**Hand-over note after the customer visit**

The customer runs injection moulding machines and changes mouldings often. They need a modular pneumatic gripper system: the tool on a take-out robot's arm, which lifts out the moulding and its runner together and can be reset for the next job. We expect 400 a year, at a middle price.

**Moulding, up to 80 °C**
- It is held upright at two ribs and two flat spots, at alternate corners of a square of about 100 mm.
- Ribs are 16 to 20 mm across and up to 15 mm high. They are held about 60 mm further from the robot than the flats. Each carries 0.13 kg at 25 N of grip.
- Each flat carries 0.27 kg at rest. It may lie out of place by 7 mm in all and takes at most 10 N on landing.
- The robot accelerates at up to 20 m/s². Tell us what the flats carry then.

**Runner**
- 2 to 6 mm thick, 0.05 kg. Grip a 3 mm one with 65 N. The robot must know whether it is there.

**Setting by hand**
- Each holding point on the moulding: at least 30 mm in height and in width.
- The runner's: at least 30 mm in height and in depth.

**Limits, at any setting, without loose tubes and cables**
- 280 mm wide, 280 mm high, 250 mm deep; 3 kg.

**Robot side**
- The quick changer takes a 160 mm square dovetail plate, 10 mm thick, with 9 mm bevels at 45 degrees. The room round and behind it stays free.
- Air at 6 bar, vacuum at -0.6 bar, tubes of 4 and 6 mm.
- 24 V DC, 0.5 A, through a 25-pole D-sub. One position signal from each rib's grip; room for six sensors.

The maker has CNC machining, printers and assembly benches. Its suppliers cover castings, mouldings, sheet metal, extrusions, gears, springs, heat treatment, coatings, electronics and standard pneumatics.

# The design

## What has to be held, and how hard

The worst case is the robot accelerating upwards: 9.8 + 20 = 29.8 m/s².

- **Rib:** 0.13 × 29.8 = 3.9 N. A 25 N grip at a friction of 0.2 holds 5 N.
- **Flat:** 0.27 × 9.8 = 2.6 N sideways at rest.
- **Runner:** its weight is trivial; the 65 N grip sizes the jaws.

That gives five stations: two parallel grippers, two suction cups and a sprue plier. Air and vacuum do the gripping.

## Choices that shape the tool

| Question | Taken | Rejected, and why |
|---|---|---|
| Frame | Slotted profiles | A drilled plate: every new moulding needs new holes |
| Rib grip | Parallel jaws | Swinging jaws: 2 mm a side, 41.5 mm from the pivot, tilts the faces 2.8°, so they touch on an edge |
| Jaw guide | Crossed rollers | A plain slide: 12.5 N at a tip 33.7 mm ahead puts 33 N on each end of a 12.6 mm slider. At a friction of 0.15 that eats 10 N |
| Flats | Cups on sprung plungers | Fixed cups: 7 mm of error would crush a 16 mm bellows by nearly half |
| Runner grip | Toggle | A plain crank: half of 68 N on an 11 mm arm gives 374 N mm a jaw; 32.5 N at the middle tooth, 24.1 mm out, needs 783 |
| Runner signal | Feeler between the teeth | A switch on the piston: a 2 mm runner stops it only 0.9 mm short of its end |

## A frame that can be reset

Two 25 x 50 uprights stand 163 mm apart between centres. Two 25 x 25 rails cross behind them, 120 mm apart, and carry the changer's plate. A spring pin in each connector sets the rail heights.

Each station hangs on a twin-slot bracket with a pinch clamp for a 10 mm stem. The slots give 37.5 mm sideways. Height travel is 33.7 mm at the tightest station, the lower gripper, before something is in the way. The plier's longer arm sits on the inner face of the right upright and gives 38.7 mm in height and 60.5 mm in depth.

Two M5 screws at 5 N m press each bracket with about 2 × 5/(0.2 × 0.005) = 10,000 N. Friction then far exceeds the 7 N of a loaded gripper.

Long stems put the fingertips 59 mm ahead of the cups' lips. Grippers and cups stand at alternate corners, 102 mm apart in width and 100 in height.

## Force at each moving point

**Grippers.** Closing uses the rod side. I allow 12 N for friction, still to be measured.

- 10 mm bore, 5 mm rod: 58.9 mm² × 0.6 = 35 N, leaving 23 N. Too little.
- 12 mm bore: 93.5 mm² × 0.6 = 56 N, leaving 44 N.

Two bell-crank levers with 7 mm arms turn the piston's 4.5 mm stroke into 4.3 mm at each jaw. The finger faces run from 13.8 to 22.4 mm apart, so a 20 mm rib enters freely.

**Plier.** A 12 mm piston gives 68 N. On a 3 mm runner in the middle tooth the links lie 22° from dead centre. Each jaw then has about 990 N mm, less 150 for the opening spring. That is 840/24.1 = 35 N a jaw, 70 N together before friction and about 60 N after it. A stop pin holds the links 15° short of dead centre, and the spring opens the jaws, so one tube drives the plier.

**Cups.** The lip seals on 19.4 mm: 296 mm² × 0.06 = 17.7 N. At a friction of 0.3 it holds 5.3 N sideways, twice the load at rest. The spring pushes with 5 N when out and 7.7 N after 8 mm.

## Pieces at 400 tools a year

Most volumes suit machining and laser cutting. Only the end caps and cups get moulds.

| Pieces | Material | Process, and what it asks |
|---|---|---|
| Uprights, rails | 6063-T6 | Sawn extrusion; pin holes drilled in a jig |
| Dovetail plate | 6061-T6 | Milled; its own screw holes hold it for the bevels |
| Brackets, plier arm | 7075-T6 | Milled from flat bar |
| Connectors, washer strips, box plate | 6061-T6, stainless 304, DC01 | Laser; flat shapes, the connectors then countersunk |
| Gripper bodies | 6061-T6 | Milled, hard anodised; bores allow for the coat |
| Plier body | 6061-T6 | Turned, then milled; hard anodised |
| Gripper stems, bore caps | 7075-T6, 6061-T6 | Turned; the stems' flanges milled |
| Gripper and plier pistons | Stainless 303, phosphor bronze | Turned; forks milled |
| Levers, jaw guides, base jaws | 16MnCr5 | Milled, case-hardened at forks, tips, sliders and races; races open at both ends for grinding |
| Fingers | ASA | Printed on the gripping face, so layers run lengthwise |
| Plier jaws | 7075-T6 | Milled, hard anodised |
| Toggle links, feeler, cage stoppers | 42CrMo4, stainless 304 | Laser; stoppers bent |
| Cup sleeves, plungers | 11SMnPb30, brass C360 | Turned from hexagon bar, nickel plated |
| Cups, end caps | Silicone, ABS | Moulded |
| Springs | Spring steel, stainless 304 | Coiled |
| Sensor board | FR4 | Etched and soldered |

Roller strips, seals, bushes, pins, fittings, switches and the terminal enclosure are bought.

## Tubes and wires clear of the changer

Two Y-branches feed both grippers from one opening and one closing tube. The plier and each cup have a 6 mm tube. The long runs lie in the rails' slots or are tied beside them, and none passes behind the rails. The tube tied under the upper rail runs 6 mm ahead of the plate's face, measured to its middle: at 4 mm its ties would stand up to 1 mm behind the rails.

A stock 130 x 94 x 56 box on the upper rail holds a board with eight three-wire channels. Three are used: one switch on each gripper and one on the plier. Eight sensors at 10 mA draw 0.08 A.

The gland on the right takes only three leads, and a main cable of five cores only three signals. So another gland, in the box's front wall, has three plugged ways for further leads, and the main cable has 2 + 6 = 8 cores.

## Building and servicing it

1. Slide the nuts into the profiles, join them, and let the dovetail plate square the frame before the ear screws are drawn tight.
2. In each gripper the piston goes in from the rear, then the cap. The levers hook on from the front and are pinned; the guide follows.
3. The plier's piston, links and jaws go in from the nose as one chain. The opening spring goes in last, through a threaded hole that a plug then shuts.
4. Fit the stations, then the box, wires and tubes.

A finger comes off with two screws, a cup by hand, and a cup unit with one pinch screw.

## Verdict on every target

| Target | Result |
|---|---|
| Ribs 16 to 20 mm, 15 mm high | Met: 13.8 to 22.4 mm; fingers reach 18 mm past the jaw posts |
| 25 N, 0.13 kg a rib | Grip met on paper: 44 N after estimated friction. Hold **missed** when the robot pulls back with both cups pushed in: their springs push the moulding away and can't pull it, so each rib takes 7.7 + (0.13 + 0.27) × 20 = 15.7 N against 44 × 0.2 = 8.8 N. The fingers need pads with a friction of at least 15.7/44 = 0.36, to be worked out |
| 0.27 kg a flat at rest | Met on paper, factor 2, if friction reaches 0.3 |
| Flats at 20 m/s² | 5.3/(2 × 29.8) = 0.09 kg each at factor 2. With 0.27 kg: **missed**; a cup takes 8.0 N and slips. It must seal on 19.4 × √(2 × 8.0/5.3) = 34 mm, and the customer must say whether the flats have room for that. If the flats are too small for that, the robot must slow down to suit the largest cup that fits; today's has factor 2 only at rest |
| 7 mm out of place, 10 N | Met at a slow approach: 8 mm, 7.7 N of spring force; a fast landing is to be tested |
| 65 N on a 3 mm runner | **Missed** beyond the inner four teeth; about 60 N at the middle, less at the tip. The plier needs a larger piston, to be worked out for the tip tooth, and with it a thicker body |
| Runner 2 to 6 mm, 0.05 kg | Met: the open jaws stand over 7 mm apart at every tooth; the grip falls to about 44 N on 6 mm |
| Runner signal | To be tested: an estimated 3.4 mT when lifted against 2.8 needed |
| Grip signals, six sensors | Grip signals: one from each gripper, to be tested on a 16 mm rib when the switch positions are set. Six sensors: met, with eight channels, two glands for three leads each and 2 + 6 = 8 cores in the main cable |
| Setting by 30 mm | Met as drawn: least 33.7 mm, where the runner sensor's cable coupling, beside the lower gripper, meets the plier's arm; the plier's thicker body must leave 30 mm |
| Size | Met: 250 wide, just under 250 high, 219 deep at the extremes |
| 3 kg | Not shown yet: an estimated 2.6 kg with tubes leaves 0.4 kg for the larger plier and cups and the check valves; to be worked out and weighed with them |
| Changer plate and free room | Met: 160 x 160 x 10 with 9 mm bevels at 45°; the rearmost cable ties end 1 mm ahead of the plate's face |
| Air, vacuum, 24 V, 0.5 A | Met: all forces above are for 6 bar and -0.6 bar, the tubes are 4 and 6 mm, and 8 × 10 mA = 0.08 A |
| 80 °C | To be tested on the ASA fingers |
| Middle price | Not costed; the ground roller guides are the item to watch |

One danger and one doubt remain. The grippers have no spring, so they can let go if the air fails. A piloted check valve must lock the air in their closing tube, and another, with a release tube of its own, the air in the plier's; both need a hand vent for setting. Until then a safe hold without air is **missed**: the valves' size, their seat on the frame and their tubes have to be worked out. So does whether the ribs alone hold the moulding if the vacuum fails and the cups let go. One switch on each gripper may not tell a 16 mm rib from none at all, as the piston goes only 1.2 mm further; if the test confirms that, the gripper needs a longer stroke or a switch with less hysteresis.

The model that follows doesn't have the finger pads, the plier's larger piston and body, the larger cups or the check valves yet, and release waits for them all.

design.py (build123d, millimetres) builds the pieces and their assembly, and ends with product, the parts list, where each made piece names the folder of its shop programs. Its other words: bodies: what moves as one, the first standing still; joins: how the copies of a body hold; joints: a tree, each at 0 in the pose drawn; stops: copies that meet at the end of a range; loops: pins that close a linkage; springs: their two ends; cables: drawn only; order: each copy with the way it comes from, and how far; show: about six seconds of the product at work; part_of: the larger machine; yearly: how many are made in a year; spec: the ratings, loads, sizes and flows of such a product; drives: what moves each axis; tools: tool points with their payload. Part 1 of 3:

FILE: design.py
"""Modular take-out gripper: two parallel grippers, two sprung cups and a sprue plier on a slotted frame."""

import math
from functools import cache

from build123d import *


PITCH = {1.6: 0.35, 2: 0.4, 2.5: 0.45, 3: 0.5, 5: 0.8, 6: 1}  # ISO 261 coarse threads
CORE = {1.6: 1.25, 2: 1.6, 2.5: 2.05, 3: 2.5, 5: 4.2, 6: 5}
M5_CLEAR, M5_SINK = 5.5, 11.2  # the countersink takes an ISO 10642 head
PRESS, RUN = -0.02, 0.03  # reamed holes against their dowel
COAT = 0.03  # what hard anodising takes from the play of a fit; the bores of cylinders and pivots allow for it
EDGE, FINE_EDGE = 0.4, 0.3  # chamfers on milled edges and at the mouths of holes

# Frame: profile of the 25 system, slot 6 for M5 slot nuts
CELL, PROFILE_R, CORE_HOLE = 25, 1, 4.2
SLOT_W, SLOT_LIP, SLOT_ROOM, SLOT_KNEE, SLOT_DEPTH = 6, 2, 12, 5, 8
VOID, VOID_AT = 3.5, 9.3
UPRIGHT_X, UPRIGHT_L, UPRIGHT_D = 81.5, 172, 2 * CELL
CAP_T, PEG_L, PEG_D, PEG_FLUTES = 2.5, 6, 4.5, 6
CONNECTOR_T, CONNECTOR_W, CONNECTOR_H, CONNECTOR_TIP = 4, 47, 30, 15
EAR_SCREW_X, SUNK_SCREW_Y = 18, 8
FRAME_PIN, FRAME_PIN_L, FRAME_PIN_WAY = 3, 6, 3.1  # a spring pin in each connector sets its height on the upright
RAIL_L, RAIL_Y = 218, UPRIGHT_D + CONNECTOR_T + CELL / 2
# Robot face: 160 x 160 dovetail quick-change plate, screws on a 120 square
PLATE, PLATE_T, PLATE_BEVEL, PLATE_SCREWS, PLATE_HOLE, PLATE_Z = 160, 10, 9, 120, 3, 97
RAIL_Z = (PLATE_Z - PLATE_SCREWS / 2, PLATE_Z + PLATE_SCREWS / 2)
PLATE_Y = RAIL_Y + CELL / 2

# Brackets: the clamp bore is the origin, the blade runs to -x
STEM_D, BLADE_W, BLADE_T, BRACKET_TAIL, ARM_TAIL = 10, 20, 8, 61, 101
TRACK_W, TRACK_PITCH, TRACK_START, TRACK_END = 5.5, 10, 15, 6
EAR_ANGLE, EAR_TOP, EAR_END, EAR_BEVEL, PINCH_AT, SLIT = 30, 9.3, 13.3, 1.5, 9.2, 1
STRIP_W, STRIP_T = 10, 1.5
STEM_X, ROW_Z = 51, (30.5, 130.5)
ARM_Y, ARM_Z = -74, 87.5

# Parallel gripper: z runs from the rear face to the fingers, the jaws slide along x
GRIPPER_Y, BODY_W, BODY_T, BODY_L = -35, 23, 16.4, 38
BORE, BORE_L, ROD, STROKE, RECESS_D, RECESS_L = 12, 21.5, 5, 4.5, 13.8, 2.5
CAP_BORE, CAP_BORE_L, CAP_SEAL_ROOT = 13, 9.6, 10.6  # wide enough for the piston's seal to pass the rear port
SEAL_ROOT, SEAL_CORD, SEAL_W = 9.35, 1.5, 2  # the piston's O-ring 9 x 1.5 is squeezed 12%
ROD_SEAL_CORD, ROD_GLAND_D, ROD_GLAND_L = 1, 6.7, 1.4  # the rod's O-ring 5 x 1 lies in the body behind the bush, squeezed 13%
ROD_BUSH_D, ROD_BUSH_L, ROD_WAY = 8, 4, 5.2  # sintered bush 5 x 8 x 4; beyond the seal the rod runs free
HEAD_D, BAND_ROOT, BAND_W, BAND_Z = 11.6, 10, 1.6, 16.4  # only the guide ring touches the bore
BUMPER_D, BUMPER_T = 8, 1.5
PORTS = {"shut": (5, 20.5), "open": (-5, 8.5)}  # M3 ports: y, z
PORT_THREAD, PORT_WAY, PORT_DEPTH = 4, 1.5, 9.5
SIDE_FLUTE_W, FLUTE_W, FLUTE_DEPTH = 8.5, 4, 0.6
SWITCH_D, SWITCH_X, SWITCH_NECK, SWITCH_WAY, SWITCH_L, SWITCH_Z = 4, -9.4, 3, 22, 16, 5
MOUNT_X, MOUNT_Z, MOUNT_D = 8, 25, 3
STEM_SCREWS, STEM_THREAD, M3_CLEAR = [(8.5, 5.2), (-8.5, -5.2)], 6, 3.4
PIVOT_X, PIVOT_Z, PIN, CROSS_PIN_L = 7, 33.5, 2, 4.8
LEVER_T, LEVER_LAP, LEVER_HUB, LEVER_TIP, LEVER_ARM, LEVER_LEAN = 2.4, 1.15, 1.8, 3, 7, 0.8
FORK_L, FORK_W, FORK_STEP, TIP_T, TIP_STEP = 8.3, 4.6, 4.4, 1.6, 4
WELL_L, WELL_W, WELL_DEPTH = 16.2, 2.5, 9.6
SHELF_L, SHELF_DEPTH = 19.8, 6.5  # the well's shallow ends seat the levers' hubs until their pins go in
HEAD_Z, HEAD_SEAL_Z, CAP_SEAL_Z = 10.5, 14, 4.5
ROD_END, CLEVIS_DEPTH, MAGNET_D, MAGNET_L, CAP_FLANGE = 35.6, 5.5, 4, 3, 1.5
GUIDE_L, GUIDE_T, CHANNEL_W, CHANNEL_DEPTH, CHANNEL_LEAD, WINDOW_L, WINDOW_W = 35, 6, 7, 4.8, 0.5, 23, 3
GUIDE_SCREWS = [(x, y) for x in (-10, 10) for y in (-6, 6)]
GUIDE_DOWELS, DOWEL_SEAT, DOWEL_DRILLED, DOWEL_ROOM = [(4, 5.6), (-4, -5.6)], 2.6, 3.2, 1.8
GUIDE_SINK_D, GUIDE_SINK, GUIDE_CLEAR, GUIDE_THREAD = 3.3, 1.8, 1.8, 4.5
ROLLER_D, ROLLER_L, ROLLERS, ROLLER_PITCH, CAGE_H, CAGE_T = 1.5, 1.4, 4, 2.5, 3, 0.2  # crossed rollers in a cage strip
RACE_Y, RACE_Z, RACE = 3.35, 41.3, 1.07  # RACE: from a roller's centre to the root of its vee
SLIDER_X, SLIDER_L, SLIDER_W, SLIDER_Z = 9, 12.6, 6.4, 39.65
STOPPER_T, STOPPER_W, STOPPER_H, STOPPER_R, STOPPER_WINDOW, STOPPER_INSIDE = 0.3, 6.7, 3.5, 0.5, 3.8, SLIDER_L - 0.04  # shuts both ends of a jaw's races
POST_X, POST_T, POST_W, POST_END, POST_ROOT, FINGER_SCREWS = 7.6, 4, 5, 57, 0.5, (48.3, 54)
SOCKET_L, SOCKET_W, SOCKET_DEPTH = 3.1, 2.7, 2.65
FINGER_SLEEVE_D = 3.5  # a steel sleeve takes each screw's load off the plastic
FINGER_Z, FINGER_END, FINGER_BACK, NOTCH_W, NOTCH_Z = 45, 75, 14.6, 4.4, 63.5
FINGER_SECTION = [(9, 4.8), (13.2, 7.5), (FINGER_BACK, 3.2)]
FLANGE_T, STEM_L = 5, 42
STEM_HOLLOW, STEM_HOLLOW_L, SPIGOT_D, SEAL_LEAD = 6, 34, RECESS_D - 0.05, 0.6

# Sprue plier: z runs from the rear face to the tips, the jaws open along x
PLIER_X, PLIER_D, PLIER_T, PLIER_L, NOSE_Z, NOSE_T, NOSE_R, NOSE_CORNER = 54, 30, 16, 43, 32, 14, 30, 5
SHANK_L, AIR_WAY, AIR_THREAD = 16.5, 3, 6
PLIER_BORE, PLIER_FLOOR, PLIER_BORE_END, MOUTH_D = 12, 1.5, 11, 12.7  # the wider mouth lets the seal pass the gap, and guides the piston's fork
PLIER_SEAL_Z, LIP_SEAL_ROOT, LIP_SEAL_L, LIP_SEAL_W, LIP_SPREAD = 3.55, 9, 2.1, 2.5, 0.15  # lip seal 9 x 12 x 2.1 and its groove
RELIEF_D, RELIEF_L = 8, 0.3  # lets the air behind the piston at rest
GAP_W, GAP_Z, GAP_R, TAIL_ROOM_Z, TAIL_ROOM_X = 8.2, 11.6, 2.6, 7, 8
JAW_PIVOT, JAW_PIN, JAW_PIVOT_D, JAW_T, JAW_OPEN, JAW_END = (10.6, 29.4), 3, 3.1, 8, 14, 65
STOP_Z, STOP_PIN = 24.4, 5
PLIER_HOLES, PLIER_HOLE_D = (8.6, 4), 4  # side mounting holes, set out to clear the bore
TAIL_PIN, TOGGLE_X, LINK_L, LINK_W, LINK_WAIST, LINK_T = (15, 19.3), 2.25, 13.2, 3.6, 2.4, 3
LINK_SLOT, LINK_SLOT_Z, TAIL_SLOT_AT, TAIL_SLOT_D = 3.2, 8.1, (8.2, 17.8), 18  # piston and jaws fork round the links
TOOTH_PITCH, TOOTH_DEPTH, TEETH, TOOTH_LAND = 2, 0.85, 11, 0.03
SEAT_W, SEAT_RUN, SEAT_X, SEAT_Z, POCKET_R, SPRING_PLUG, SPRING_PLUG_L = 5.4, 1.8, 8.8, 36.5, 0.5, 6, 5  # the spring's oblong seats and its M6 plug
JAW_SPRING = dict(wire=0.8, outer=4.8, active_coils=16, free_length=23.6, fitted_length=20.5)
JAW_TAIL = [(17.8, 19.6), (18.2, 12.7), (14.3, 12.2), (11, 17.5), (8, 24.4), (1.3, 32.5)]
JAW_TIP, JAW_THROAT_R = 5, 3.2
HUMP_X, HUMP_Z, SENSOR_L, SENSOR_Z, SENSOR_SUNK = 21.5, 35.5, 22, 40.5, 2.1  # the upper jaw's back and its switch, with the jaws open
STRIP_X, STRIP_Z, SIDE_LINE, SIDE_LINE_DEPTH, FLANK_DEPTH, FLANK_R = 4.2, 44, 1, 0.5, 1, 1.5  # behind the teeth: a groove in the upper jaw, a hollow in the lower
SIDE_HOLE, SIDE_HOLE_D = (2.8, 53.5), 1.5  # for the feeler's stop pin
FEELER_T, FEELER_OUT, FEELER_SWING, FEELER_ROOM_W, FEELER_ROOM = 2, 6, 8, 3, 3  # it stands 6 degrees out of the teeth; the lower jaw has a groove for it
FEELER_PIVOT, FEELER_HUB, FEELER_SLOT_W, FEELER_SLOT_X = (3.2, 41.4), 2.2, 2.5, 8
FEELER_SPRING = dict(wire=0.3, outer=2.2, active_coils=12, free_length=10.5, fitted_length=8)
FEELER_SEAT, FEELER_MAGNET, FEELER_MAGNET_AT = (10, 47.5), (4, 3), (2, 58.5)  # the magnet lies under the switch's sensing point, 6 behind its tip

# Cup units: z runs from the bracket's front face to the lip
SLEEVE_L, COLLAR_AF, COLLAR_L, SPRING_WELL_D, SPRING_WELL_Z = 18, 12, 4.5, 9.5, 1
SLEEVE_BORE, BUSH_D, BUSH_L = 6.4, 7, 4.5  # the plunger runs in two polymer bushes 6 x 7, clear of the sleeve
PLUNGER_D, PLUNGER_STROKE, GUIDE_D, PLUNGER_TAIL = 6, 8, 7.6, 2.8
CLIP_D, CLIP_T, CLIP_GROOVE = 4, 0.7, 0.8  # DIN 6799 size 4
HOLDER_AF, HOLDER_Z, HOLDER_L, HOLDER_PORT_Z, VACUUM_WAY = 14, 15.5, 11.5, 20.5, 4
NIPPLE_D, BARB_D, NIPPLE_L, BARB_L = 6.5, 8, 3.5, 2.5
CUP_SPRING = dict(wire=0.6, outer=9.1, active_coils=5.5, free_length=29.5, fitted_length=HOLDER_Z - SPRING_WELL_Z)
CUP_Z, CUP_H, LIP_D, FOLD_D, NECK_D, WAIST_D = HOLDER_Z + HOLDER_L, 16, 21, 17, 13, 9.3
PLUG_ANGLES, BIG_ELBOW_TURNS = (45, 88), (24, 90)

# Terminal box: a stock polycarbonate enclosure, drilled for four screws; z from the feet
BOX_L, BOX_W, BOX_R, BOX_H, LID_H, BOX_Y = 130, 94, 8, 41, 15, 27.5
FOOT_H, FOOT_D, WALL, FLOOR, DRAFT, BOX_ROOT_R = 2, 12, 2.6, 2.4, 0.7, 0.4
COLUMN, COLUMN_WELL, COLUMN_TOP, INSERT_D, INSERT_L = 12.6, 9, 4.2, 4, 4
LID_WALL, LID_TOP, LID_SINK, LID_CORNER_WALL = 3.8, 2.5, 4, 2.2
LIP_OUT, LIP_W, LIP_H, LIP_PLAY, GROOVE_DEPTH, GASKET_T = 1.3, 1.1, 1.5, 0.25, 3, 2.2
CORNERS = [(sx * (BOX_L / 2 - BOX_R), sy * (BOX_W / 2 - BOX_R)) for sx in (-1, 1) for sy in (-1, 1)]
KNOCKOUT_Z, KNOCKOUT_PITCH, KNOCKOUT_RINGS, RING_W, RING_DEPTH = 21.5, 33, (20.4, 16), 1, 2.3  # M16 and M20 knockouts, on a web of 0.5
PANEL_L, END_PANEL_L, PANEL_H, PANEL_DEPTH, GLAND_Y, GLAND_HOLE = 108, 64, 30, 0.8, -16, 16.2
BOX_SCREWS = [(x, RAIL_Y - BOX_Y) for x in (-35, 35)]  # through floor and box plate into the upper rail
FLOOR_SCREWS, BOX_SLEEVE_D = [(-25, 0), (25, 0)], 7  # through floor and box plate into nuts, under the board's window
CARRIER_W, CARRIER_NECK, CARRIER_FRONT, CARRIER_ARM, CARRIER_GAP = 124, 96, -30, 17, 20  # the box plate, as thick as the feet are high
POSTS, BOSS_D, BOSS_H, SPACER_L = [(x, y) for x in (-43, 43) for y in (-22, 22)], 8, 7, 25
BOARD_L, BOARD_W, BOARD_T, BOARD_WINDOW, BOARD_WINDOW_Y, KEY_WAY = 99, 80, 1.6, (60, 16), 4, 5.2
BOARD_Z = FOOT_H + FLOOR + BOSS_H + SPACER_L
POLE_PITCH, POLES, BLOCK_L, BLOCK_W, BLOCK_H, POLE_HOLE, ENTRY_Z = 3.81, 6, 24, 10, 13.5, 1.2, 5
BLOCKS = [(-36, -33, 0), (-12, -33, 0), (12, -33, 0), (36, -33, 0), (12, 33, 180), (-12, 33, 180)]  # x, y, turn
SHRINK = {"ABS": 0.006, "silicone": 0.025}

X, Y, Z = Vector(1, 0, 0), Vector(0, 1, 0), Vector(0, 0, 1)
FOOTED = (Align.CENTER, Align.CENTER, Align.MIN)


def turned(point, angle, about=(0, 0)):
    """A point of a plane, turned anticlockwise about another."""
    c, s, u, v = math.cos(math.radians(angle)), math.sin(math.radians(angle)), point[0] - about[0], point[1] - about[1]
    return about[0] + u * c - v * s, about[1] + u * s + v * c


OPEN_TAIL_PIN = turned(TAIL_PIN, -JAW_OPEN, JAW_PIVOT)
LINK_OPEN, LINK_SHUT = (math.acos((x - TOGGLE_X) / LINK_L) for x, _ in (OPEN_TAIL_PIN, TAIL_PIN))
TOGGLE_Z = OPEN_TAIL_PIN[1] - LINK_L * math.sin(LINK_OPEN)
PLIER_STROKE = round(TAIL_PIN[1] - LINK_L * math.sin(LINK_SHUT) - TOGGLE_Z, 2)
FORK_END = STOP_Z - STOP_PIN / 2 - PLIER_STROKE
EAR_ALONG, EAR_UP = Vector(*turned((1, 0), -EAR_ANGLE)), Vector(*turned((0, 1), -EAR_ANGLE))
VEES = [JAW_END - TOOTH_PITCH * (k + 0.75) for k in range(TEETH)]
OPEN_SEAT = turned((SEAT_X, SEAT_Z), -JAW_OPEN, JAW_PIVOT)
JAW_OUT, JAW_ALONG = (Vector(x, 0, z) for x, z in (turned((1, 0), JAW_OPEN), turned((0, 1), JAW_OPEN)))  # the body's x and z, seen from an open jaw
CAP_L, HEAD_END = HEAD_Z - STROKE / 2 - BUMPER_T, BORE_L - STROKE / 2 - BUMPER_T
FRAME_PINS = [(VOID_AT, z - CAP_T) for z in RAIL_Z]  # x and z in an upright's rear face
POLE_X = [(k - (POLES - 1) / 2) * POLE_PITCH for k in range(POLES)]


def outline(points, plane=Plane.XY, r=0):
    """A closed outline on a plane, with rounded corners if r is given."""
    with BuildSketch(plane) as sketch:
        with BuildLine():
            Polyline(*points, close=True)
        make_face()
        if r:
            fillet(sketch.vertices(), r)
    return sketch.sketch


def spin(points, mode=Mode.ADD, at=(0, 0, 0), along=Z):
    """Revolves a half section of (diameter, height) about an axis."""
    axis = Plane(at, z_dir=along)
    section = Plane(at, x_dir=axis.x_dir, z_dir=-axis.y_dir)
    revolve(outline([(d / 2, z) for d, z in points], section), Axis(at, along), mode=mode)


def hole(at, along, d, depth, point=False):
    """A hole from its mouth; with point it ends in the cone of a 140 degree drill."""
    spin([(0, 0), (d, 0), (d, depth), (0, depth + point * d / 2 * math.tan(math.radians(20)))], Mode.SUBTRACT, at, along)


def through(at, along, d, length, lead):
    """A through hole with a chamfer at each mouth."""
    spin([(0, 0), (d + 2 * lead, 0), (d, lead), (d, length - lead), (d + 2 * lead, length), (0, length)], Mode.SUBTRACT, at, along)


def chamfer_ends(part, axis, size):
    """Chamfers the edges of the first and the last face along an axis."""
    levels = part.edges().group_by(axis)
    chamfer(levels[0] + levels[-1], size)


def tapped(at, along, d, depth):
    """A blind thread, with its core hole three pitches deeper."""
    hole(at, along, d, depth)
    hole(at, along, CORE[d], depth + 3 * PITCH[d], point=True)


def countersunk(at, along, depth):
    spin([(0, 0), (M5_SINK, 0), (M5_CLEAR, (M5_SINK - M5_CLEAR) / 2), (M5_CLEAR, depth), (0, depth)], Mode.SUBTRACT, at, along)


def block(x, y, z, mode=Mode.ADD):
    """A box between two values on each axis."""
    extrude(outline([(x[0], y[0]), (x[1], y[0]), (x[1], y[1]), (x[0], y[1])], Plane.XY.offset(z[0])), z[1] - z[0], dir=Z, mode=mode)


def both(size):
    return -size / 2, size / 2


def hexagon(af, z0, z1, mode=Mode.ADD):
    """A hexagon with two flats square to x."""
    corners = [turned((af / math.sqrt(3), 0), 30 + 60 * k) for k in range(6)]
    extrude(outline(corners, Plane.XY.offset(z0)), z1 - z0, dir=Z, mode=mode)


def groove(d, root, z, width):
    """Half-section points of a seal groove, in rising order."""
    return [(d, z - width / 2), (root, z - width / 2), (root, z + width / 2), (d, z + width / 2)]


# ---------------------------------------------------------------- frame


def cell_centres(cells):
    return [(0, (k - (cells - 1) / 2) * CELL) for k in range(cells)]


def profile_section(cells):
    """The extruded section, one or two cells deep."""
    floor = SLOT_ROOM / 2 - (SLOT_DEPTH - SLOT_KNEE)
    half = [(SLOT_W / 2, 1), (SLOT_W / 2, -SLOT_LIP), (SLOT_ROOM / 2, -SLOT_LIP), (SLOT_ROOM / 2, -SLOT_KNEE), (floor, -SLOT_DEPTH)]
    slot = outline(half + [(-u, v) for u, v in reversed(half)])
    deep = cells * CELL / 2
    with BuildSketch() as section:
        RectangleRounded(CELL, cells * CELL, PROFILE_R)
        mouths = [Location((0, deep), 0), Location((0, -deep), 180)]
        mouths += [Location((side * CELL / 2, y), -90 * side) for _, y in cell_centres(cells) for side in (-1, 1)]
        with Locations(*mouths):
            add(slot, mode=Mode.SUBTRACT)
        with Locations(*cell_centres(cells)):
            Circle(CORE_HOLE / 2, mode=Mode.SUBTRACT)
        with GridLocations(2 * VOID_AT, 2 * VOID_AT + (cells - 1) * CELL, 2, 2):
            RectangleRounded(VOID, VOID, 0.5, mode=Mode.SUBTRACT)
        if cells == 2:
            quarter = [(10.7, 4.5), (6.8, 4.5), (2.9, 8.4)]  # the hollow between the two cores
            top = quarter + [(-u, v) for u, v in reversed(quarter)]
            add(outline(top + [(-u, -v) for u, v in top], r=0.5), mode=Mode.SUBTRACT)
    return section.sketch


def make_upright():
    with BuildPart() as part:
        extrude(profile_section(2), UPRIGHT_L)
        for x, z in FRAME_PINS:
            hole((x, UPRIGHT_D / 2, z), -Y, FRAME_PIN_WAY, VOID)
    return part.part


def make_rail():
    with BuildPart() as part:
        extrude(profile_section(1), RAIL_L)
    return part.part


def end_cap(cells):
    """The plate lies on z = 0; a ribbed peg goes down into each core hole."""
    with BuildPart() as part:
        with BuildSketch():
            RectangleRounded(CELL, cells * CELL, PROFILE_R + 0.5)
        extrude(amount=CAP_T, taper=2)
        fillet(part.edges().group_by(Axis.Z)[-1], 0.6)
        for x, y in cell_centres(cells):
            spin([(0, 0), (PEG_D, 0), (PEG_D - 0.1, PEG_L - 1), (PEG_D - 0.9, PEG_L), (1.7, PEG_L), (1.5, 0.5), (0, 0.5)], at=(x, y, 0), along=-Z)
            for k in range(PEG_FLUTES):
                flute = turned((x + PEG_D / 2 + 0.45, y), k * 360 / PEG_FLUTES, (x, y))
                spin([(0, 0), (1.6, 0), (1.75, PEG_L), (0, PEG_L)], Mode.SUBTRACT, (*flute, 0), -Z)
    return part.part


def make_upright_cap():
    return end_cap(2)


def make_rail_cap():
    return end_cap(1)


def make_cross_connector():
    """Lies between upright and rail: two sunk screws go into the one, two screws through the ears into the other."""
    half = [(CELL / 2, -CONNECTOR_H / 2), (CONNECTOR_W / 2, -CONNECTOR_TIP / 2), (CONNECTOR_W / 2, CONNECTOR_TIP / 2), (CELL / 2, CONNECTOR_H / 2)]
    with BuildPart() as part:
        extrude(outline(half + [(-x, -y) for x, y in half], r=2), CONNECTOR_T, dir=Z)
        for side in (-1, 1):
            hole((side * EAR_SCREW_X, 0, 0), Z, M5_CLEAR, CONNECTOR_T)
            countersunk((0, side * SUNK_SCREW_Y, CONNECTOR_T), -Z, CONNECTOR_T)
        hole((VOID_AT, 0, 0), Z, FRAME_PIN, CONNECTOR_T)
    return part.part


PLATE_HOLES = [(x, y) for x in both(PLATE_SCREWS) for y in both(PLATE_SCREWS)]


def make_dovetail_plate():
    """The narrow face, z = 0, lies on the rails; the changer's claws take the bevels."""
    with BuildPart() as part:
        Box(PLATE, PLATE, PLATE_T, align=FOOTED)
        chamfer(part.edges().group_by(Axis.Z)[0], PLATE_BEVEL)
        hole((0, 0, 0), Z, PLATE_HOLE, PLATE_T)
        for x, y in PLATE_HOLES:
            countersunk((x, y, PLATE_T), -Z, PLATE_T)
    return part.part


def blade(tail):
    """A twin-slot blade with a pinch clamp for a 10 mm stem."""
    edge = BLADE_W / 2
    brow = ((EAR_TOP - edge * EAR_UP.Y) / EAR_UP.X, edge)
    tip = EAR_ALONG * EAR_END + EAR_UP * EAR_TOP
    chin = ((EAR_END + edge * EAR_ALONG.Y) / EAR_ALONG.X, -edge)
    with BuildPart() as part:
        with BuildSketch() as plan:
            add(outline([(-tail, edge), (-tail, -edge), chin, (tip.X, tip.Y), brow]))
            fillet(plan.vertices().group_by(Axis.X)[0], 1.5)
            with Locations(*[((TRACK_END - tail - TRACK_START) / 2, y) for y in both(TRACK_PITCH)]):
                SlotCenterToCenter(tail - TRACK_END - TRACK_START, TRACK_W, mode=Mode.SUBTRACT)
            Circle(STEM_D / 2, mode=Mode.SUBTRACT)
        extrude(amount=BLADE_T / 2, both=True)
        chamfer_ends(part, Axis.Z, EDGE)
        ear = Plane((0, 0, 0), x_dir=EAR_ALONG, z_dir=EAR_UP)
        for side in (-1, 1):
            face = side * BLADE_T / 2
            extrude(outline([(EAR_END - EAR_BEVEL, face), (EAR_END, face), (EAR_END, face - side * EAR_BEVEL)], ear), BLADE_W, both=True, mode=Mode.SUBTRACT)
        with BuildSketch(ear):
            Rectangle(EAR_END + 1, BLADE_T + 2, align=(Align.MIN, Align.CENTER))
        extrude(amount=SLIT / 2, both=True, mode=Mode.SUBTRACT)
        hole(EAR_ALONG * PINCH_AT, EAR_UP, M5_CLEAR, EAR_TOP)
        hole(EAR_ALONG * PINCH_AT, -EAR_UP, 5, edge)
    return part.part


def make_bracket():
    return blade(BRACKET_TAIL)


def make_plier_arm():
    return blade(ARM_TAIL)


def make_washer_strip():
    with BuildPart() as part:
        with BuildSketch():
            RectangleRounded(BLADE_W, STRIP_W, 1.5)
            with GridLocations(TRACK_PITCH, 0, 2, 1):
                Circle(M5_CLEAR / 2, mode=Mode.SUBTRACT)
        extrude(amount=STRIP_T)
    return part.part


# ---------------------------------------------------------------- parallel gripper


def step_in(d, z):
    """Half-section points of a 30 degree lead-in to a bore."""
    return [(d + SEAL_LEAD, z), (d, z + SEAL_LEAD / 2 / math.tan(math.radians(30)))]


def make_gripper_body():
    side, top, bush_end = BODY_T / 2, BODY_W / 2, BORE_L + ROD_BUSH_L
    with BuildPart() as part:
        with BuildSketch() as plan:
            Rectangle(BODY_W, BODY_T)
            chamfer(plan.vertices(), EDGE)
        extrude(amount=BODY_L)
        chamfer_ends(part, Axis.Z, FINE_EDGE)
        with BuildSketch():
            with Locations((0, side), (0, -side)):
                Rectangle(SIDE_FLUTE_W, 2 * FLUTE_DEPTH)
            with Locations((top, 0)):
                Rectangle(2 * FLUTE_DEPTH, FLUTE_W)
        extrude(amount=BODY_L, mode=Mode.SUBTRACT)
        # cylinder, seat of the bush and gland of the rod's seal, with their lead-ins
        spin([(0, 0), (RECESS_D, 0), (RECESS_D, RECESS_L), *step_in(CAP_BORE, RECESS_L), (CAP_BORE, CAP_BORE_L), *step_in(BORE, CAP_BORE_L), (BORE, BORE_L),
              *step_in(ROD_BUSH_D, BORE_L), (ROD_BUSH_D, bush_end), (ROD_GLAND_D, bush_end), (ROD_GLAND_D, bush_end + ROD_GLAND_L), (ROD_WAY, bush_end + ROD_GLAND_L),
              (ROD_WAY, BODY_L), (0, BODY_L)], Mode.SUBTRACT)
        for length, depth in ((SHELF_L, SHELF_DEPTH), (WELL_L, WELL_DEPTH)):
            with BuildSketch(Plane.XY.offset(BODY_L)):
                SlotOverall(length, WELL_W)
            extrude(amount=-depth, mode=Mode.SUBTRACT)
        for y, z in PORTS.values():
            tapped((top, y, z), -X, 3, PORT_THREAD)
            hole((top, y, z), -X, PORT_WAY, PORT_DEPTH, point=True)
        # keyhole groove for a 4 mm round switch
        hole((SWITCH_X, 0, 0), Z, SWITCH_D, SWITCH_WAY)
        with BuildSketch(Plane.YZ.offset(-top)):
            with Locations((0, (SWITCH_WAY - SWITCH_NECK) / 2)):
                SlotOverall(SWITCH_WAY + SWITCH_NECK, SWITCH_NECK, rotation=90)
        extrude(amount=top + SWITCH_X, mode=Mode.SUBTRACT)
        for sign in (-1, 1):
            through((sign * MOUNT_X, -side, MOUNT_Z), Y, MOUNT_D, BODY_T, FINE_EDGE)
            through((sign * PIVOT_X, -side, PIVOT_Z), Y, PIN + PRESS, BODY_T, FINE_EDGE)
        for x, y in STEM_SCREWS:
            tapped((x, y, 0), Z, 3, STEM_THREAD)
        for x, y in GUIDE_SCREWS:
            tapped((x, y, BODY_L), -Z, 1.6, GUIDE_THREAD)
        for x, y in GUIDE_DOWELS:
            hole((x, y, BODY_L), -Z, PIN + PRESS, DOWEL_SEAT)
            hole((x, y, BODY_L), -Z, PIN - 0.1, DOWEL_DRILLED, point=True)
    return part.part


def cap_section():
    d, back, front, peg = CAP_BORE - 0.05, RECESS_L - CAP_FLANGE, RECESS_L - 0.15, CAP_L + BUMPER_T - 0.5
    return [(0, back), (RECESS_D - 0.1, back), (RECESS_D - 0.1, front), (d, front), *groove(d, CAP_SEAL_ROOT, CAP_SEAL_Z, SEAL_W),
            (d, CAP_L - 0.3), (d - 0.6, CAP_L), (ROD, CAP_L), (ROD, peg - 0.3), (ROD - 0.6, peg), (0, peg)]


def make_bore_cap():
    """Shuts the bore and carries the rear bumper on a peg; the stem's spigot keeps it in"""
    with BuildPart() as part:
        spin(cap_section())
    return part.part


def gripper_piston_section():
    d, rod = HEAD_D, ROD - 0.04
    return [(0, HEAD_Z), (d - 0.6, HEAD_Z), (d, HEAD_Z + 0.3), *groove(d, SEAL_ROOT, HEAD_SEAL_Z, SEAL_W), *groove(d, BAND_ROOT, BAND_Z, BAND_W), (d, HEAD_END - 0.2),
            (d - 0.4, HEAD_END), (rod, HEAD_END), (rod, ROD_END - 0.5), (rod - 0.6, ROD_END), (0, ROD_END)]


def make_gripper_piston():
    """Piston and forked rod in one, at mid-stroke. The cross pin slips in by hand, and the body's wall keeps it there"""
    with BuildPart() as part:
        spin(gripper_piston_section())
        hole((0, 0, HEAD_Z), Z, MAGNET_D + 0.1, MAGNET_L + 0.2)
        block(both(BORE), both(WELL_W), (ROD_END - CLEVIS_DEPTH, ROD_END), Mode.SUBTRACT)
        hole((0, -ROD, PIVOT_Z), Y, PIN + RUN, 2 * ROD)
    return part.part


def make_lever():
    """Bell crank about the origin: the open fork along -x hooks on the rod's pin, the round tip drives a jaw"""
    half = [(0, LEVER_HUB), (-FORK_STEP, FORK_W / 2), (0.6 - FORK_L, FORK_W / 2), (-FORK_L, FORK_W / 2 - 0.6)]
    with BuildPart() as part:
        with BuildSketch() as plan:
            Circle(LEVER_HUB)
            add(outline(half + [(x, -y) for x, y in reversed(half)]))
            add(outline([(-1.3, 0), (1.3, 0), (0.9 - LEVER_LEAN, LEVER_ARM), (-0.9 - LEVER_LEAN, LEVER_ARM)]))
            with Locations((-LEVER_LEAN, LEVER_ARM)):
                Circle(LEVER_TIP / 2)
            fillet([v for v in plan.vertices() if v.X > -LEVER_TIP and 0 < v.Y < LEVER_ARM and abs(v.X) > 0.01], 0.8)
            with Locations((-PIVOT_X - 0.8, 0)):
                SlotCenterToCenter(2, PIN + 0.1, mode=Mode.SUBTRACT)
            Circle((PIN + RUN) / 2, mode=Mode.SUBTRACT)
        extrude(amount=LEVER_T / 2, both=True)
        block((-FORK_L, -FORK_STEP), both(FORK_W), (LEVER_LAP - LEVER_T / 2, LEVER_T / 2), Mode.SUBTRACT)
        for faces in ((TIP_T / 2, LEVER_T), (-LEVER_T, -TIP_T / 2)):
            block(both(2 * LEVER_TIP), (TIP_STEP, LEVER_ARM + LEVER_TIP), faces, Mode.SUBTRACT)
    return part.part


def make_jaw_guide():
    top, end, wall = BODY_L + GUIDE_T, GUIDE_L / 2, CHANNEL_W / 2
    with BuildPart() as part:
        with BuildSketch(Plane.XY.offset(BODY_L)):
            RectangleRounded(GUIDE_L, BODY_T, 0.5)
        extrude(amount=GUIDE_T)
        chamfer_ends(part, Axis.Z, FINE_EDGE)
        with BuildSketch(Plane.XY.offset(BODY_L)):
            SlotOverall(WINDOW_L, WINDOW_W)
        extrude(amount=GUIDE_T, mode=Mode.SUBTRACT)
        half = [(end, wall + CHANNEL_LEAD), (end - CHANNEL_LEAD, wall), (CHANNEL_LEAD - end, wall), (-end, wall + CHANNEL_LEAD)]
        extrude(outline(half + [(-x, -y) for x, y in half], Plane.XY.offset(top)), CHANNEL_DEPTH, dir=-Z, mode=Mode.SUBTRACT)
        for side in (-1, 1):
            vee = [(side * RACE_Y, RACE_Z - RACE), (side * (RACE_Y + RACE), RACE_Z), (side * RACE_Y, RACE_Z + RACE)]
            extrude(outline(vee, Plane.YZ), end, both=True, mode=Mode.SUBTRACT)
        for x, y in GUIDE_SCREWS:
            hole((x, y, top), -Z, GUIDE_SINK_D, GUIDE_SINK)
            hole((x, y, top), -Z, GUIDE_CLEAR, GUIDE_T)
        for x, y in GUIDE_DOWELS:
            hole((x, y, BODY_L), Z, PIN + 0.1, DOWEL_ROOM, point=True)
    return part.part


def make_base_jaw():
    """Slider and finger post. The races run right through; each is longer than its cage by more than half the jaw's stroke."""
    top = BODY_L + GUIDE_T
    with BuildPart() as part:
        block([SLIDER_X + x for x in both(SLIDER_L)], both(SLIDER_W), (SLIDER_Z, top))
        chamfer(part.edges().filter_by(Axis.Y).group_by(Axis.Z)[0], STOPPER_R)
        with BuildSketch(Plane.XY.offset(top)):
            with Locations((POST_X + POST_T / 2, 0)):
                RectangleRounded(POST_T, POST_W, 0.4)
        extrude(amount=POST_END - top)
        fillet([e for e in part.edges() if abs(e.center().Z - top) < 0.01 and abs(e.center().X - POST_X - POST_T / 2) < POST_T / 2 + 0.1 and abs(e.center().Y) < POST_W / 2 + 0.1], POST_ROOT)
        for side in (-1, 1):
            vee = [(side * RACE_Y, RACE_Z - RACE), (side * (RACE_Y - RACE), RACE_Z), (side * RACE_Y, RACE_Z + RACE)]
            extrude(outline(vee, Plane.YZ.offset(SLIDER_X)), SLIDER_L, both=True, mode=Mode.SUBTRACT)
        with BuildSketch(Plane.XY.offset(SLIDER_Z)):  # for the lever's tip
            with Locations((PIVOT_X - LEVER_LEAN, 0)):
                RectangleRounded(SOCKET_L, SOCKET_W, 0.55)
        extrude(amount=SOCKET_DEPTH, mode=Mode.SUBTRACT)
        for z in FINGER_SCREWS:
            hole((POST_X, 0, z), X, 2.5, POST_T)
    return part.part


def stopper_window():
    """The lever's tip comes up through it."""
    with BuildSketch() as plan:
        with Locations((PIVOT_X - LEVER_LEAN - SLIDER_X, 0)):
            RectangleRounded(STOPPER_WINDOW, SOCKET_W, 0.3)
    return plan.sketch


def make_cage_stopper():
    """Lies under the slider, its middle at the origin; the legs spring on the slider's ends and keep both cages in"""
    with BuildPart() as part:
        with BuildSketch(Plane.XZ):
            RectangleRounded(STOPPER_INSIDE + 2 * STOPPER_T, 2 * STOPPER_H, STOPPER_R + STOPPER_T, align=(Align.CENTER, Align.MIN))
            with Locations((0, STOPPER_T)):
                RectangleRounded(STOPPER_INSIDE, 2 * STOPPER_H, STOPPER_R, align=(Align.CENTER, Align.MIN), mode=Mode.SUBTRACT)
            Rectangle(2 * SLIDER_L, 2 * STOPPER_H, mode=Mode.INTERSECT)
        extrude(amount=STOPPER_W / 2, both=True)
        extrude(stopper_window(), STOPPER_T, mode=Mode.SUBTRACT)
    return part.part


def make_finger():
    section = FINGER_SECTION + [(x, -y) for x, y in reversed(FINGER_SECTION)]
    with BuildPart() as part:
        extrude(outline(section, Plane.XY.offset(FINGER_Z)), FINGER_END - FINGER_Z, dir=Z)
        block((POST_X, FINGER_BACK), both(NOTCH_W), (NOTCH_Z, FINGER_END), Mode.SUBTRACT)
        chamfer(part.edges().group_by(Axis.Z)[-1], 0.6)
        block((POST_X, POST_X + POST_T), both(POST_W + 0.3), (FINGER_Z, POST_END + 0.3), Mode.SUBTRACT)
        for z in FINGER_SCREWS:
            hole((FINGER_BACK, 0, z), -X, FINGER_SLEEVE_D + 0.2, FINGER_BACK - POST_X)
    return part.part


def stem_section():
    d, end, spigot = STEM_D - 0.02, -FLANGE_T - STEM_L, RECESS_L - CAP_FLANGE
    return [(0, end), (d - 1, end), (d, end + 0.5), (d, -FLANGE_T), (29, -FLANGE_T), (29, 0), (SPIGOT_D, 0), (SPIGOT_D, spigot - 0.3),
            (SPIGOT_D - 0.6, spigot), (0, spigot)]


def make_gripper_stem():
    """A 10 mm stem with the adapter flange in one."""
    with BuildPart() as part:
        spin(stem_section())
        with BuildSketch():
            RectangleRounded(BODY_W, BODY_T, 0.8)
            with Locations((SWITCH_X - SWITCH_D / 2, 0)):
                SlotCenterToCenter(SWITCH_D, SWITCH_D + 0.2, mode=Mode.SUBTRACT)
        extrude(amount=2 * STEM_L, both=True, mode=Mode.INTERSECT)
        hole((0, 0, -FLANGE_T - STEM_L), Z, STEM_HOLLOW, STEM_HOLLOW_L, point=True)
        for x, y in STEM_SCREWS:
            hole((x, y, 0), -Z, M3_CLEAR, FLANGE_T)
    return part.part


# ---------------------------------------------------------------- sprue plier


def plier_section():
    d = STEM_D - 0.02 - COAT
    return [(0, -SHANK_L), (d - 0.8, -SHANK_L), (d, 0.4 - SHANK_L), (d, 0), (PLIER_D - 1, 0), (PLIER_D, 0.5), (PLIER_D, PLIER_L), (0, PLIER_L)]


def plier_bore_section():
    return [(0, PLIER_FLOOR), (PLIER_BORE, PLIER_FLOOR), (PLIER_BORE, PLIER_BORE_END), (MOUTH_D, GAP_Z), (MOUTH_D, PLIER_L), (0, PLIER_L)]


def plier_plan():
    """The body seen square to its flats, with the arc of its nose."""
    with BuildSketch(Plane.XZ) as plan:
        with Locations((0, PLIER_L - NOSE_R)):
            Circle(NOSE_R)
            Rectangle(PLIER_D + 0.4, 2 * NOSE_R + 2, mode=Mode.INTERSECT)
        fillet([v for v in plan.vertices() if v.Y > NOSE_Z and abs(v.X) > 1], NOSE_CORNER)
    return plan.sketch


def make_plier_body():
    with BuildPart() as part:
        spin(plier_section())
        extrude(plier_plan(), PLIER_T / 2, both=True, mode=Mode.INTERSECT)
        block(both(PLIER_D), (NOSE_T / 2, PLIER_T), (NOSE_Z, PLIER_L), Mode.SUBTRACT)
        block(both(PLIER_D), (-PLIER_T, -NOSE_T / 2), (NOSE_Z, PLIER_L), Mode.SUBTRACT)
        spin(plier_bore_section(), Mode.SUBTRACT)
        hole((0, 0, -SHANK_L), Z, AIR_WAY, SHANK_L + PLIER_FLOOR)
        tapped((0, 0, -SHANK_L), Z, 5, AIR_THREAD)  # M5 air port (ISO 261)
        with BuildSketch(Plane.YZ):
            with Locations((0, GAP_Z)):
                RectangleRounded(GAP_W, PLIER_L, GAP_R, align=(Align.CENTER, Align.MIN))
        extrude(amount=PLIER_D, both=True, mode=Mode.SUBTRACT)
        for side in (-1, 1):
            with BuildSketch(Plane.YZ.offset(side * TAIL_ROOM_X)):
                with Locations((0, TAIL_ROOM_Z + GAP_W)):
                    SlotOverall(2 * GAP_W, GAP_W, rotation=90)
            extrude(amount=side * PLIER_D, mode=Mode.SUBTRACT)
            through((side * JAW_PIVOT[0], -PLIER_T / 2, JAW_PIVOT[1]), Y, JAW_PIN + PRESS, PLIER_T, FINE_EDGE)
            through((side * PLIER_HOLES[0], -PLIER_T / 2, PLIER_HOLES[1]), Y, PLIER_HOLE_D, PLIER_T, FINE_EDGE)
        through((0, -PLIER_T / 2, STOP_Z), Y, STOP_PIN + PRESS, PLIER_T, FINE_EDGE)
    return part.part


def plier_piston_section():
    d, guide = PLIER_BORE - 0.1, MOUTH_D - 0.1
    return [(0, PLIER_FLOOR), (d - 0.6, PLIER_FLOOR), (d, PLIER_FLOOR + 0.3), *groove(d, LIP_SEAL_ROOT, PLIER_SEAL_Z, LIP_SEAL_W), (d, GAP_Z + 1), (guide, GAP_Z + 1.6),
            (guide, FORK_END), (0, FORK_END)]


def make_plier_piston():
    """At rest on the bore's floor; its fork holds both links in one plane"""
    with BuildPart() as part:
        spin(plier_piston_section())
        hole((0, 0, PLIER_FLOOR), Z, RELIEF_D, RELIEF_L)
        block(both(MOUTH_D), both(LINK_SLOT), (LINK_SLOT_Z, FORK_END), Mode.SUBTRACT)
        for side in (-1, 1):
            hole((side * TOGGLE_X, -MOUTH_D / 2, TOGGLE_Z), Y, PIN + PRESS, MOUTH_D)
    return part.part


def make_toggle_link():
    """The waist clears the end of the bore"""
    with BuildPart() as part:
        with BuildSketch() as plan:
            Rectangle(LINK_L, LINK_WAIST, align=(Align.MIN, Align.CENTER))
            with Locations((0, 0), (LINK_L, 0)):
                Circle(LINK_W / 2)
            fillet([v for v in plan.vertices() if abs(v.Y) > 0.01], LINK_W / 2)
            with Locations((0, 0), (LINK_L, 0)):
                Circle((PIN + RUN) / 2, mode=Mode.SUBTRACT)
        extrude(amount=LINK_T)
    return part.part


def on_jaw(x, z):
    """Where a point of the body's plane lies on the open jaw."""
    x, z = turned((x, z), JAW_OPEN, JAW_PIVOT)
    return Vector(x, 0, z)


HUMP, THROAT = on_jaw(HUMP_X, HUMP_Z), on_jaw(PLIER_D / 2, HUMP_Z)
HUMP_L = (JAW_END - HUMP.Z) / JAW_ALONG.Z
UPPER_BACK = [(p.X, p.Z) for p in (HUMP + JAW_ALONG * HUMP_L, HUMP, THROAT)]
LOWER_BACK = [(JAW_TIP, JAW_END), (10.5, 43.8), (12.3, 42.8), (14, 34)]


def jaw_outline(back, throat):
    """A jaw as it stands when shut, on the +x side; throat is the hollow corner of its back."""
    with BuildSketch(Plane.XZ) as plan:
        add(outline([(TOOTH_LAND, JAW_END), *back, *JAW_TAIL, (TOOTH_LAND, VEES[-1] - TOOTH_PITCH)]))
        fillet(plan.vertices().sort_by_distance((*throat, 0))[0], JAW_THROAT_R)
        fillet(plan.vertices().sort_by_distance((*back[0], 0))[0], 1.5)
        fillet(plan.vertices().sort_by(Axis.Y)[:2], 1)
    return plan.sketch


def upper_jaw_outline():
    return jaw_outline(UPPER_BACK, UPPER_BACK[2])


def lower_jaw_outline():
    return jaw_outline(LOWER_BACK, LOWER_BACK[1])


def jaw_blank(plan):
    """What both jaws have: teeth, pivot, the fork for the link, and the pocket of the spring."""
    with BuildPart() as part:
        extrude(plan, JAW_T / 2, both=True)
        for z in VEES:
            extrude(outline([(0, z - TOOTH_DEPTH), (TOOTH_DEPTH, z), (0, z + TOOTH_DEPTH)], Plane.XZ), JAW_T, both=True, mode=Mode.SUBTRACT)
        through((JAW_PIVOT[0], -JAW_T / 2, JAW_PIVOT[1]), Y, JAW_PIVOT_D, JAW_T, FINE_EDGE)
        through((TAIL_PIN[0], -JAW_T / 2, TAIL_PIN[1]), Y, PIN + PRESS, JAW_T, FINE_EDGE)
        hole((TAIL_SLOT_AT[0], -LINK_SLOT / 2, TAIL_SLOT_AT[1]), Y, TAIL_SLOT_D, LINK_SLOT)
        with BuildPart(mode=Mode.SUBTRACT) as seat:
            extrude(spring_seat(), SEAT_X, dir=-X)
            fillet(seat.edges().group_by(Axis.X)[-1], POCKET_R)
    return part.part


def spring_seat():
    with BuildSketch(Plane.YZ.offset(SEAT_X)) as plan:
        with Locations((0, SEAT_Z - SEAT_RUN / 2)):
            SlotCenterToCenter(SEAT_RUN, SEAT_W, rotation=90)
    return plan.sketch


def lengthwise_slot(width, depth):
    """A slot in a jaw's toothed face, from the spring's seat out through the tip."""
    with BuildSketch(Plane.YZ) as plan:
        with Locations((0, JAW_END)):
            SlotCenterToCenter(2 * (JAW_END - SEAT_Z), width, rotation=90)
    extrude(plan.sketch, depth, mode=Mode.SUBTRACT)


def make_upper_jaw():
    """With the slot for the feeler, and a keyhole groove for a 4 mm round switch in its back."""
    with BuildPart() as part:
        add(jaw_blank(upper_jaw_outline()))
        lengthwise_slot(FEELER_SLOT_W, FEELER_SLOT_X)
        hole((0, 0, FEELER_SEAT[1]), X, FEELER_SLOT_W, FEELER_SEAT[0])
        hole((FEELER_PIVOT[0], -JAW_T / 2, FEELER_PIVOT[1]), Y, PIN + PRESS, JAW_T)
        hole((SIDE_HOLE[0], -JAW_T / 2, SIDE_HOLE[1]), Y, SIDE_HOLE_D, JAW_T)
        with BuildSketch(Plane(HUMP - JAW_ALONG * 0.5, x_dir=JAW_OUT, z_dir=JAW_ALONG)):
            Rectangle(2 * SENSOR_SUNK, SWITCH_NECK)
            with Locations((-SENSOR_SUNK, 0)):
                Circle(SWITCH_D / 2)
        extrude(amount=HUMP_L + 2, mode=Mode.SUBTRACT)
        for side in (-1, 1):
            with BuildSketch(Plane.XZ.offset(side * JAW_T / 2)):
                with Locations((STRIP_X + SIDE_LINE / 2, JAW_END)):
                    SlotOverall(2 * (JAW_END - STRIP_Z), SIDE_LINE, rotation=90)
            extrude(amount=-side * SIDE_LINE_DEPTH, mode=Mode.SUBTRACT)
    return part.part


def make_lower_jaw():
    """Two rows of teeth with the feeler's groove between them. The spring goes in last, through the thread of its plug."""
    with BuildPart() as part:
        add(jaw_blank(lower_jaw_outline()))
        lengthwise_slot(FEELER_ROOM_W, FEELER_ROOM)
        hole(Vector(SEAT_X, 0, SEAT_Z) - JAW_OUT * 2 * PITCH[SPRING_PLUG], JAW_OUT, SPRING_PLUG, PLIER_D / 2)
        for side in (-1, 1):
            with BuildSketch(Plane.XZ.offset(side * JAW_T / 2)):
                with Locations((STRIP_X, STRIP_Z)):
                    RectangleRounded(PLIER_D / 2, PLIER_D, FLANK_R, align=(Align.MIN, Align.MIN))
            extrude(amount=-side * FLANK_DEPTH, mode=Mode.SUBTRACT)
    return part.part


def on_feeler(x, z):
    """A point of the upper jaw in the feeler's plane: its pivot is the origin, its blade runs along x."""
    return z - FEELER_PIVOT[1], x - FEELER_PIVOT[0]


def make_feeler():
    """A runner in any vee of the teeth lifts it 6 degrees or more, and with it the magnet to the switch. Its large eye stops on a pin at both ends."""
    tip, notch = JAW_END - FEELER_PIVOT[1] - 0.3, on_feeler(FEELER_SEAT[0] - FEELER_SPRING["fitted_length"], FEELER_SEAT[1])
    edge, back = ([(u, v - u * math.tan(math.radians(lean))) for u in (1 - FEELER_HUB, tip)]
                  for v, lean in ((-FEELER_PIVOT[0], FEELER_OUT), (FEELER_SLOT_X - FEELER_PIVOT[0] - 0.3, FEELER_SWING)))
    pin = on_feeler(*SIDE_HOLE)
    eye = turned(pin, -FEELER_SWING / 2)
    with BuildPart() as part:
        with BuildSketch():
            add(outline([(-FEELER_HUB, -2), *edge, *reversed(back), (-FEELER_HUB, 3)], r=0.6))
            Circle((PIN + 0.1) / 2, mode=Mode.SUBTRACT)
            with Locations(eye):
                Circle(SIDE_HOLE_D / 2 + math.dist(pin, eye), mode=Mode.SUBTRACT)
            with Locations(notch):
                Rectangle(FEELER_SPRING["outer"] + 0.8, FEELER_SLOT_X, align=(Align.CENTER, Align.MIN), mode=Mode.SUBTRACT)
            with Locations(on_feeler(*FEELER_MAGNET_AT)):
                Rectangle(*[size + 0.2 for size in FEELER_MAGNET], mode=Mode.SUBTRACT)
        extrude(amount=FEELER_T)
    return part.part

def coil(wire, outer, fitted_length, **_):
    with BuildPart() as part:
        spin([(outer - 2 * wire, 0), (outer, 0), (outer, fitted_length), (outer - 2 * wire, fitted_length)])
    return part.part


def make_jaw_spring():
    return coil(**JAW_SPRING)


def make_feeler_spring():
    return coil(**FEELER_SPRING)


# ---------------------------------------------------------------- cup unit


def make_cup_spring():
    return coil(**CUP_SPRING)


def sleeve_section():
    d = STEM_D - 0.02
    return [(0, -SLEEVE_L), (d - 1, -SLEEVE_L), (d, 0.5 - SLEEVE_L), (d, 0), (13.6, 0), (13.6, COLLAR_L - 0.6), (12.4, COLLAR_L), (0, COLLAR_L)]


def bush_seat():
    """Diameter and depth from the seat's mouth."""
    return [(BUSH_D + 0.2, 0), (BUSH_D, 0.3), (BUSH_D, BUSH_L)]


def make_cup_sleeve():
    with BuildPart() as part:
        spin(sleeve_section())
        hexagon(COLLAR_AF, -SLEEVE_L, COLLAR_L, Mode.INTERSECT)
        hole((0, 0, -SLEEVE_L), Z, SLEEVE_BORE, SLEEVE_L + COLLAR_L)
        for z, inward in ((-SLEEVE_L, Z), (SPRING_WELL_Z, -Z)):
            spin([(0, 0), *bush_seat(), (0, BUSH_L)], Mode.SUBTRACT, (0, 0, z), inward)
        hole((0, 0, COLLAR_L), -Z, SPRING_WELL_D, COLLAR_L - SPRING_WELL_Z)
    return part.part


def plunger_section():
    d, end, stop, barb = PLUNGER_D - 0.05, -SLEEVE_L - PLUNGER_TAIL, SPRING_WELL_Z + PLUNGER_STROKE, CUP_Z + NIPPLE_L
    return [(0, end), (d - 0.8, end), (d, end + 0.4), *groove(d, CLIP_D, -SLEEVE_L - CLIP_GROOVE / 2, CLIP_GROOVE), (d, stop), (GUIDE_D, stop), (GUIDE_D, HOLDER_Z),
            (14.6, HOLDER_Z), (15.8, HOLDER_Z + 0.6), (15.8, CUP_Z - 0.6), (14.6, CUP_Z), (NIPPLE_D, CUP_Z), (NIPPLE_D, barb), (BARB_D, barb),
            (BARB_D, barb + 0.8), (NIPPLE_D - 0.5, barb + BARB_L), (0, barb + BARB_L)]


def make_cup_plunger():
    """Rod, hexagon holder with an M5 cross port, and the barb for the cup."""
    tip = CUP_Z + NIPPLE_L + BARB_L
    with BuildPart() as part:
        spin(plunger_section())
        hexagon(HOLDER_AF, -2 * SLEEVE_L, tip, Mode.INTERSECT)
        hole((-HOLDER_AF / 2, 0, HOLDER_PORT_Z), X, 5, HOLDER_AF)
        hole((0, 0, tip), -Z, VACUUM_WAY, tip - HOLDER_PORT_Z)
    return part.part


def cup_section():
    """One and a half folds; the neck is 0.5 tight on the nipple."""
    neck = NIPPLE_D - 0.5
    return [(neck, 0), (NECK_D, 0), (NECK_D, 3), (FOLD_D, 6), (FOLD_D, 7.6), (WAIST_D + 2.4, 11), (LIP_D, CUP_H - 0.6), (LIP_D, CUP_H), (LIP_D - 1.6, CUP_H),
            (WAIST_D, 11.8), (WAIST_D, 10.6), (FOLD_D - 2.6, 7.2), (FOLD_D - 2.6, 6.5), (NECK_D - 3, NIPPLE_L), (neck, NIPPLE_L)]


def make_suction_cup():
    with BuildPart() as part:
        spin(cup_section())
    return part.part


# ---------------------------------------------------------------- terminal box


def box_plan(inset, z):
    with BuildSketch(Plane.XY.offset(z)) as plan:
        RectangleRounded(BOX_L - 2 * inset, BOX_W - 2 * inset, BOX_R - inset)
    return plan.sketch


def box_room(wall, z):
    """The plan of the room inside, which leaves a column at each corner."""
    with BuildSketch(Plane.XY.offset(z)) as plan:
        RectangleRounded(BOX_L - 2 * wall, BOX_W - 2 * wall, BOX_R - wall)
        with Locations(*CORNERS):
            Circle(COLUMN / 2, mode=Mode.SUBTRACT)
        fillet([v for v in plan.vertices() if abs(v.X) > BOX_L / 2 - wall - 0.01 or abs(v.Y) > BOX_W / 2 - wall - 0.01], 1.3)
    return plan.sketch


def seal_line(play, z):
    """The plan of the base's lip, wider by play on each side; it runs inside the four screws."""
    room = box_room(LID_WALL, 0)
    with BuildSketch(Plane.XY.offset(z)) as plan:
        offset(room, LIP_OUT + LIP_W + play)
        offset(room, LIP_OUT - play, mode=Mode.SUBTRACT)
    return plan.sketch


def mark_wall(normal, reach, panel, places):
    """The panel line and the knockout rings of one wall."""
    wall = Plane(normal * reach + Z * KNOCKOUT_Z, x_dir=Z.cross(normal), z_dir=normal)
    with BuildSketch(wall) as frame:
        RectangleRounded(panel, PANEL_H, 1.6)
        RectangleRounded(panel - 2.6, PANEL_H - 2.6, 0.5, mode=Mode.SUBTRACT)
    extrude(frame.sketch, -PANEL_DEPTH, mode=Mode.SUBTRACT)
    with BuildSketch(wall) as rings:
        with Locations(*[(u, 0) for u in places]):
            for d in KNOCKOUT_RINGS:
                Circle(d / 2)
                Circle(d / 2 - RING_W, mode=Mode.SUBTRACT)
    extrude(rings.sketch, -RING_DEPTH, mode=Mode.SUBTRACT)


def make_box_plate():
    """Lies on the upper rail between the box's rear feet, and carries the floor and both end walls"""
    shoulder, back, arm = CORNERS[-1][1] - FOOT_D / 2 - 2, RAIL_Y + CELL / 2 - BOX_Y, CARRIER_W / 2 - CARRIER_ARM
    half = [(arm, CARRIER_FRONT + CARRIER_GAP), (arm, CARRIER_FRONT), (CARRIER_W / 2, CARRIER_FRONT), (CARRIER_W / 2, shoulder), (CARRIER_NECK / 2, shoulder), (CARRIER_NECK / 2, back)]
    with BuildPart() as part:
        extrude(outline(half + [(-x, y) for x, y in reversed(half)], r=4), FOOT_H, dir=Z)
        for x, y in BOX_SCREWS + FLOOR_SCREWS:
            hole((x, y, 0), Z, M5_CLEAR, FOOT_H)
    return part.part


def make_box_base():
    floor = FOOT_H + FLOOR
    with BuildPart() as part:
        extrude(box_plan(0, FOOT_H), BOX_H - FOOT_H)
        fillet(part.edges().group_by(Axis.Z)[0], 1.5)
        extrude(box_room(WALL, BOX_H), floor - BOX_H, taper=DRAFT, mode=Mode.SUBTRACT)
        fillet(part.edges().filter_by_position(Axis.Z, floor - 0.01, floor + 0.01), BOX_ROOT_R)
        extrude(seal_line(0, BOX_H), LIP_H)
        for x, y in CORNERS:
            spin([(0, 0), (FOOT_D - 0.4, 0), (FOOT_D, FOOT_H), (0, FOOT_H)], at=(x, y, 0))
            well = BOX_H - COLUMN_TOP
            spin([(0, 0), (COLUMN_WELL + 0.4, 0), (COLUMN_WELL - 0.4, well), (INSERT_D, well), (INSERT_D, BOX_H), (0, BOX_H)], Mode.SUBTRACT, (x, y, 0))
        for x, y in BOX_SCREWS + FLOOR_SCREWS:
            hole((x, y, 0), Z, BOX_SLEEVE_D + 0.2, floor)
        for x, y in POSTS:
            spin([(INSERT_D - 0.14, 0), (BOSS_D + 0.3, 0), (BOSS_D, BOSS_H), (INSERT_D, BOSS_H)], at=(x, y, floor))
        for side in (-1, 1):
            mark_wall(side * Y, BOX_W / 2, PANEL_L, (-KNOCKOUT_PITCH, 0, KNOCKOUT_PITCH))
            mark_wall(side * X, BOX_L / 2, END_PANEL_L, (-side * GLAND_Y,))
            hole((side * BOX_L / 2, GLAND_Y, KNOCKOUT_Z), -side * X, GLAND_HOLE, 2 * WALL)
        hole((0, -BOX_W / 2, KNOCKOUT_Z), Y, GLAND_HOLE, 2 * WALL)
    return part.part


def lid_corners():
    """The plan of the hollows under the lid's screws, outside the gasket."""
    plan, room = box_plan(LID_CORNER_WALL, 0), box_room(LID_WALL, 0)
    with BuildSketch() as corners:
        add(plan)
        offset(room, LIP_OUT + LIP_W + LIP_PLAY + 1, mode=Mode.SUBTRACT)
        fillet([v for face in corners.faces() for v in face.vertices().sort_by_distance(face.center())[-2:]], 0.8)
    return corners.sketch
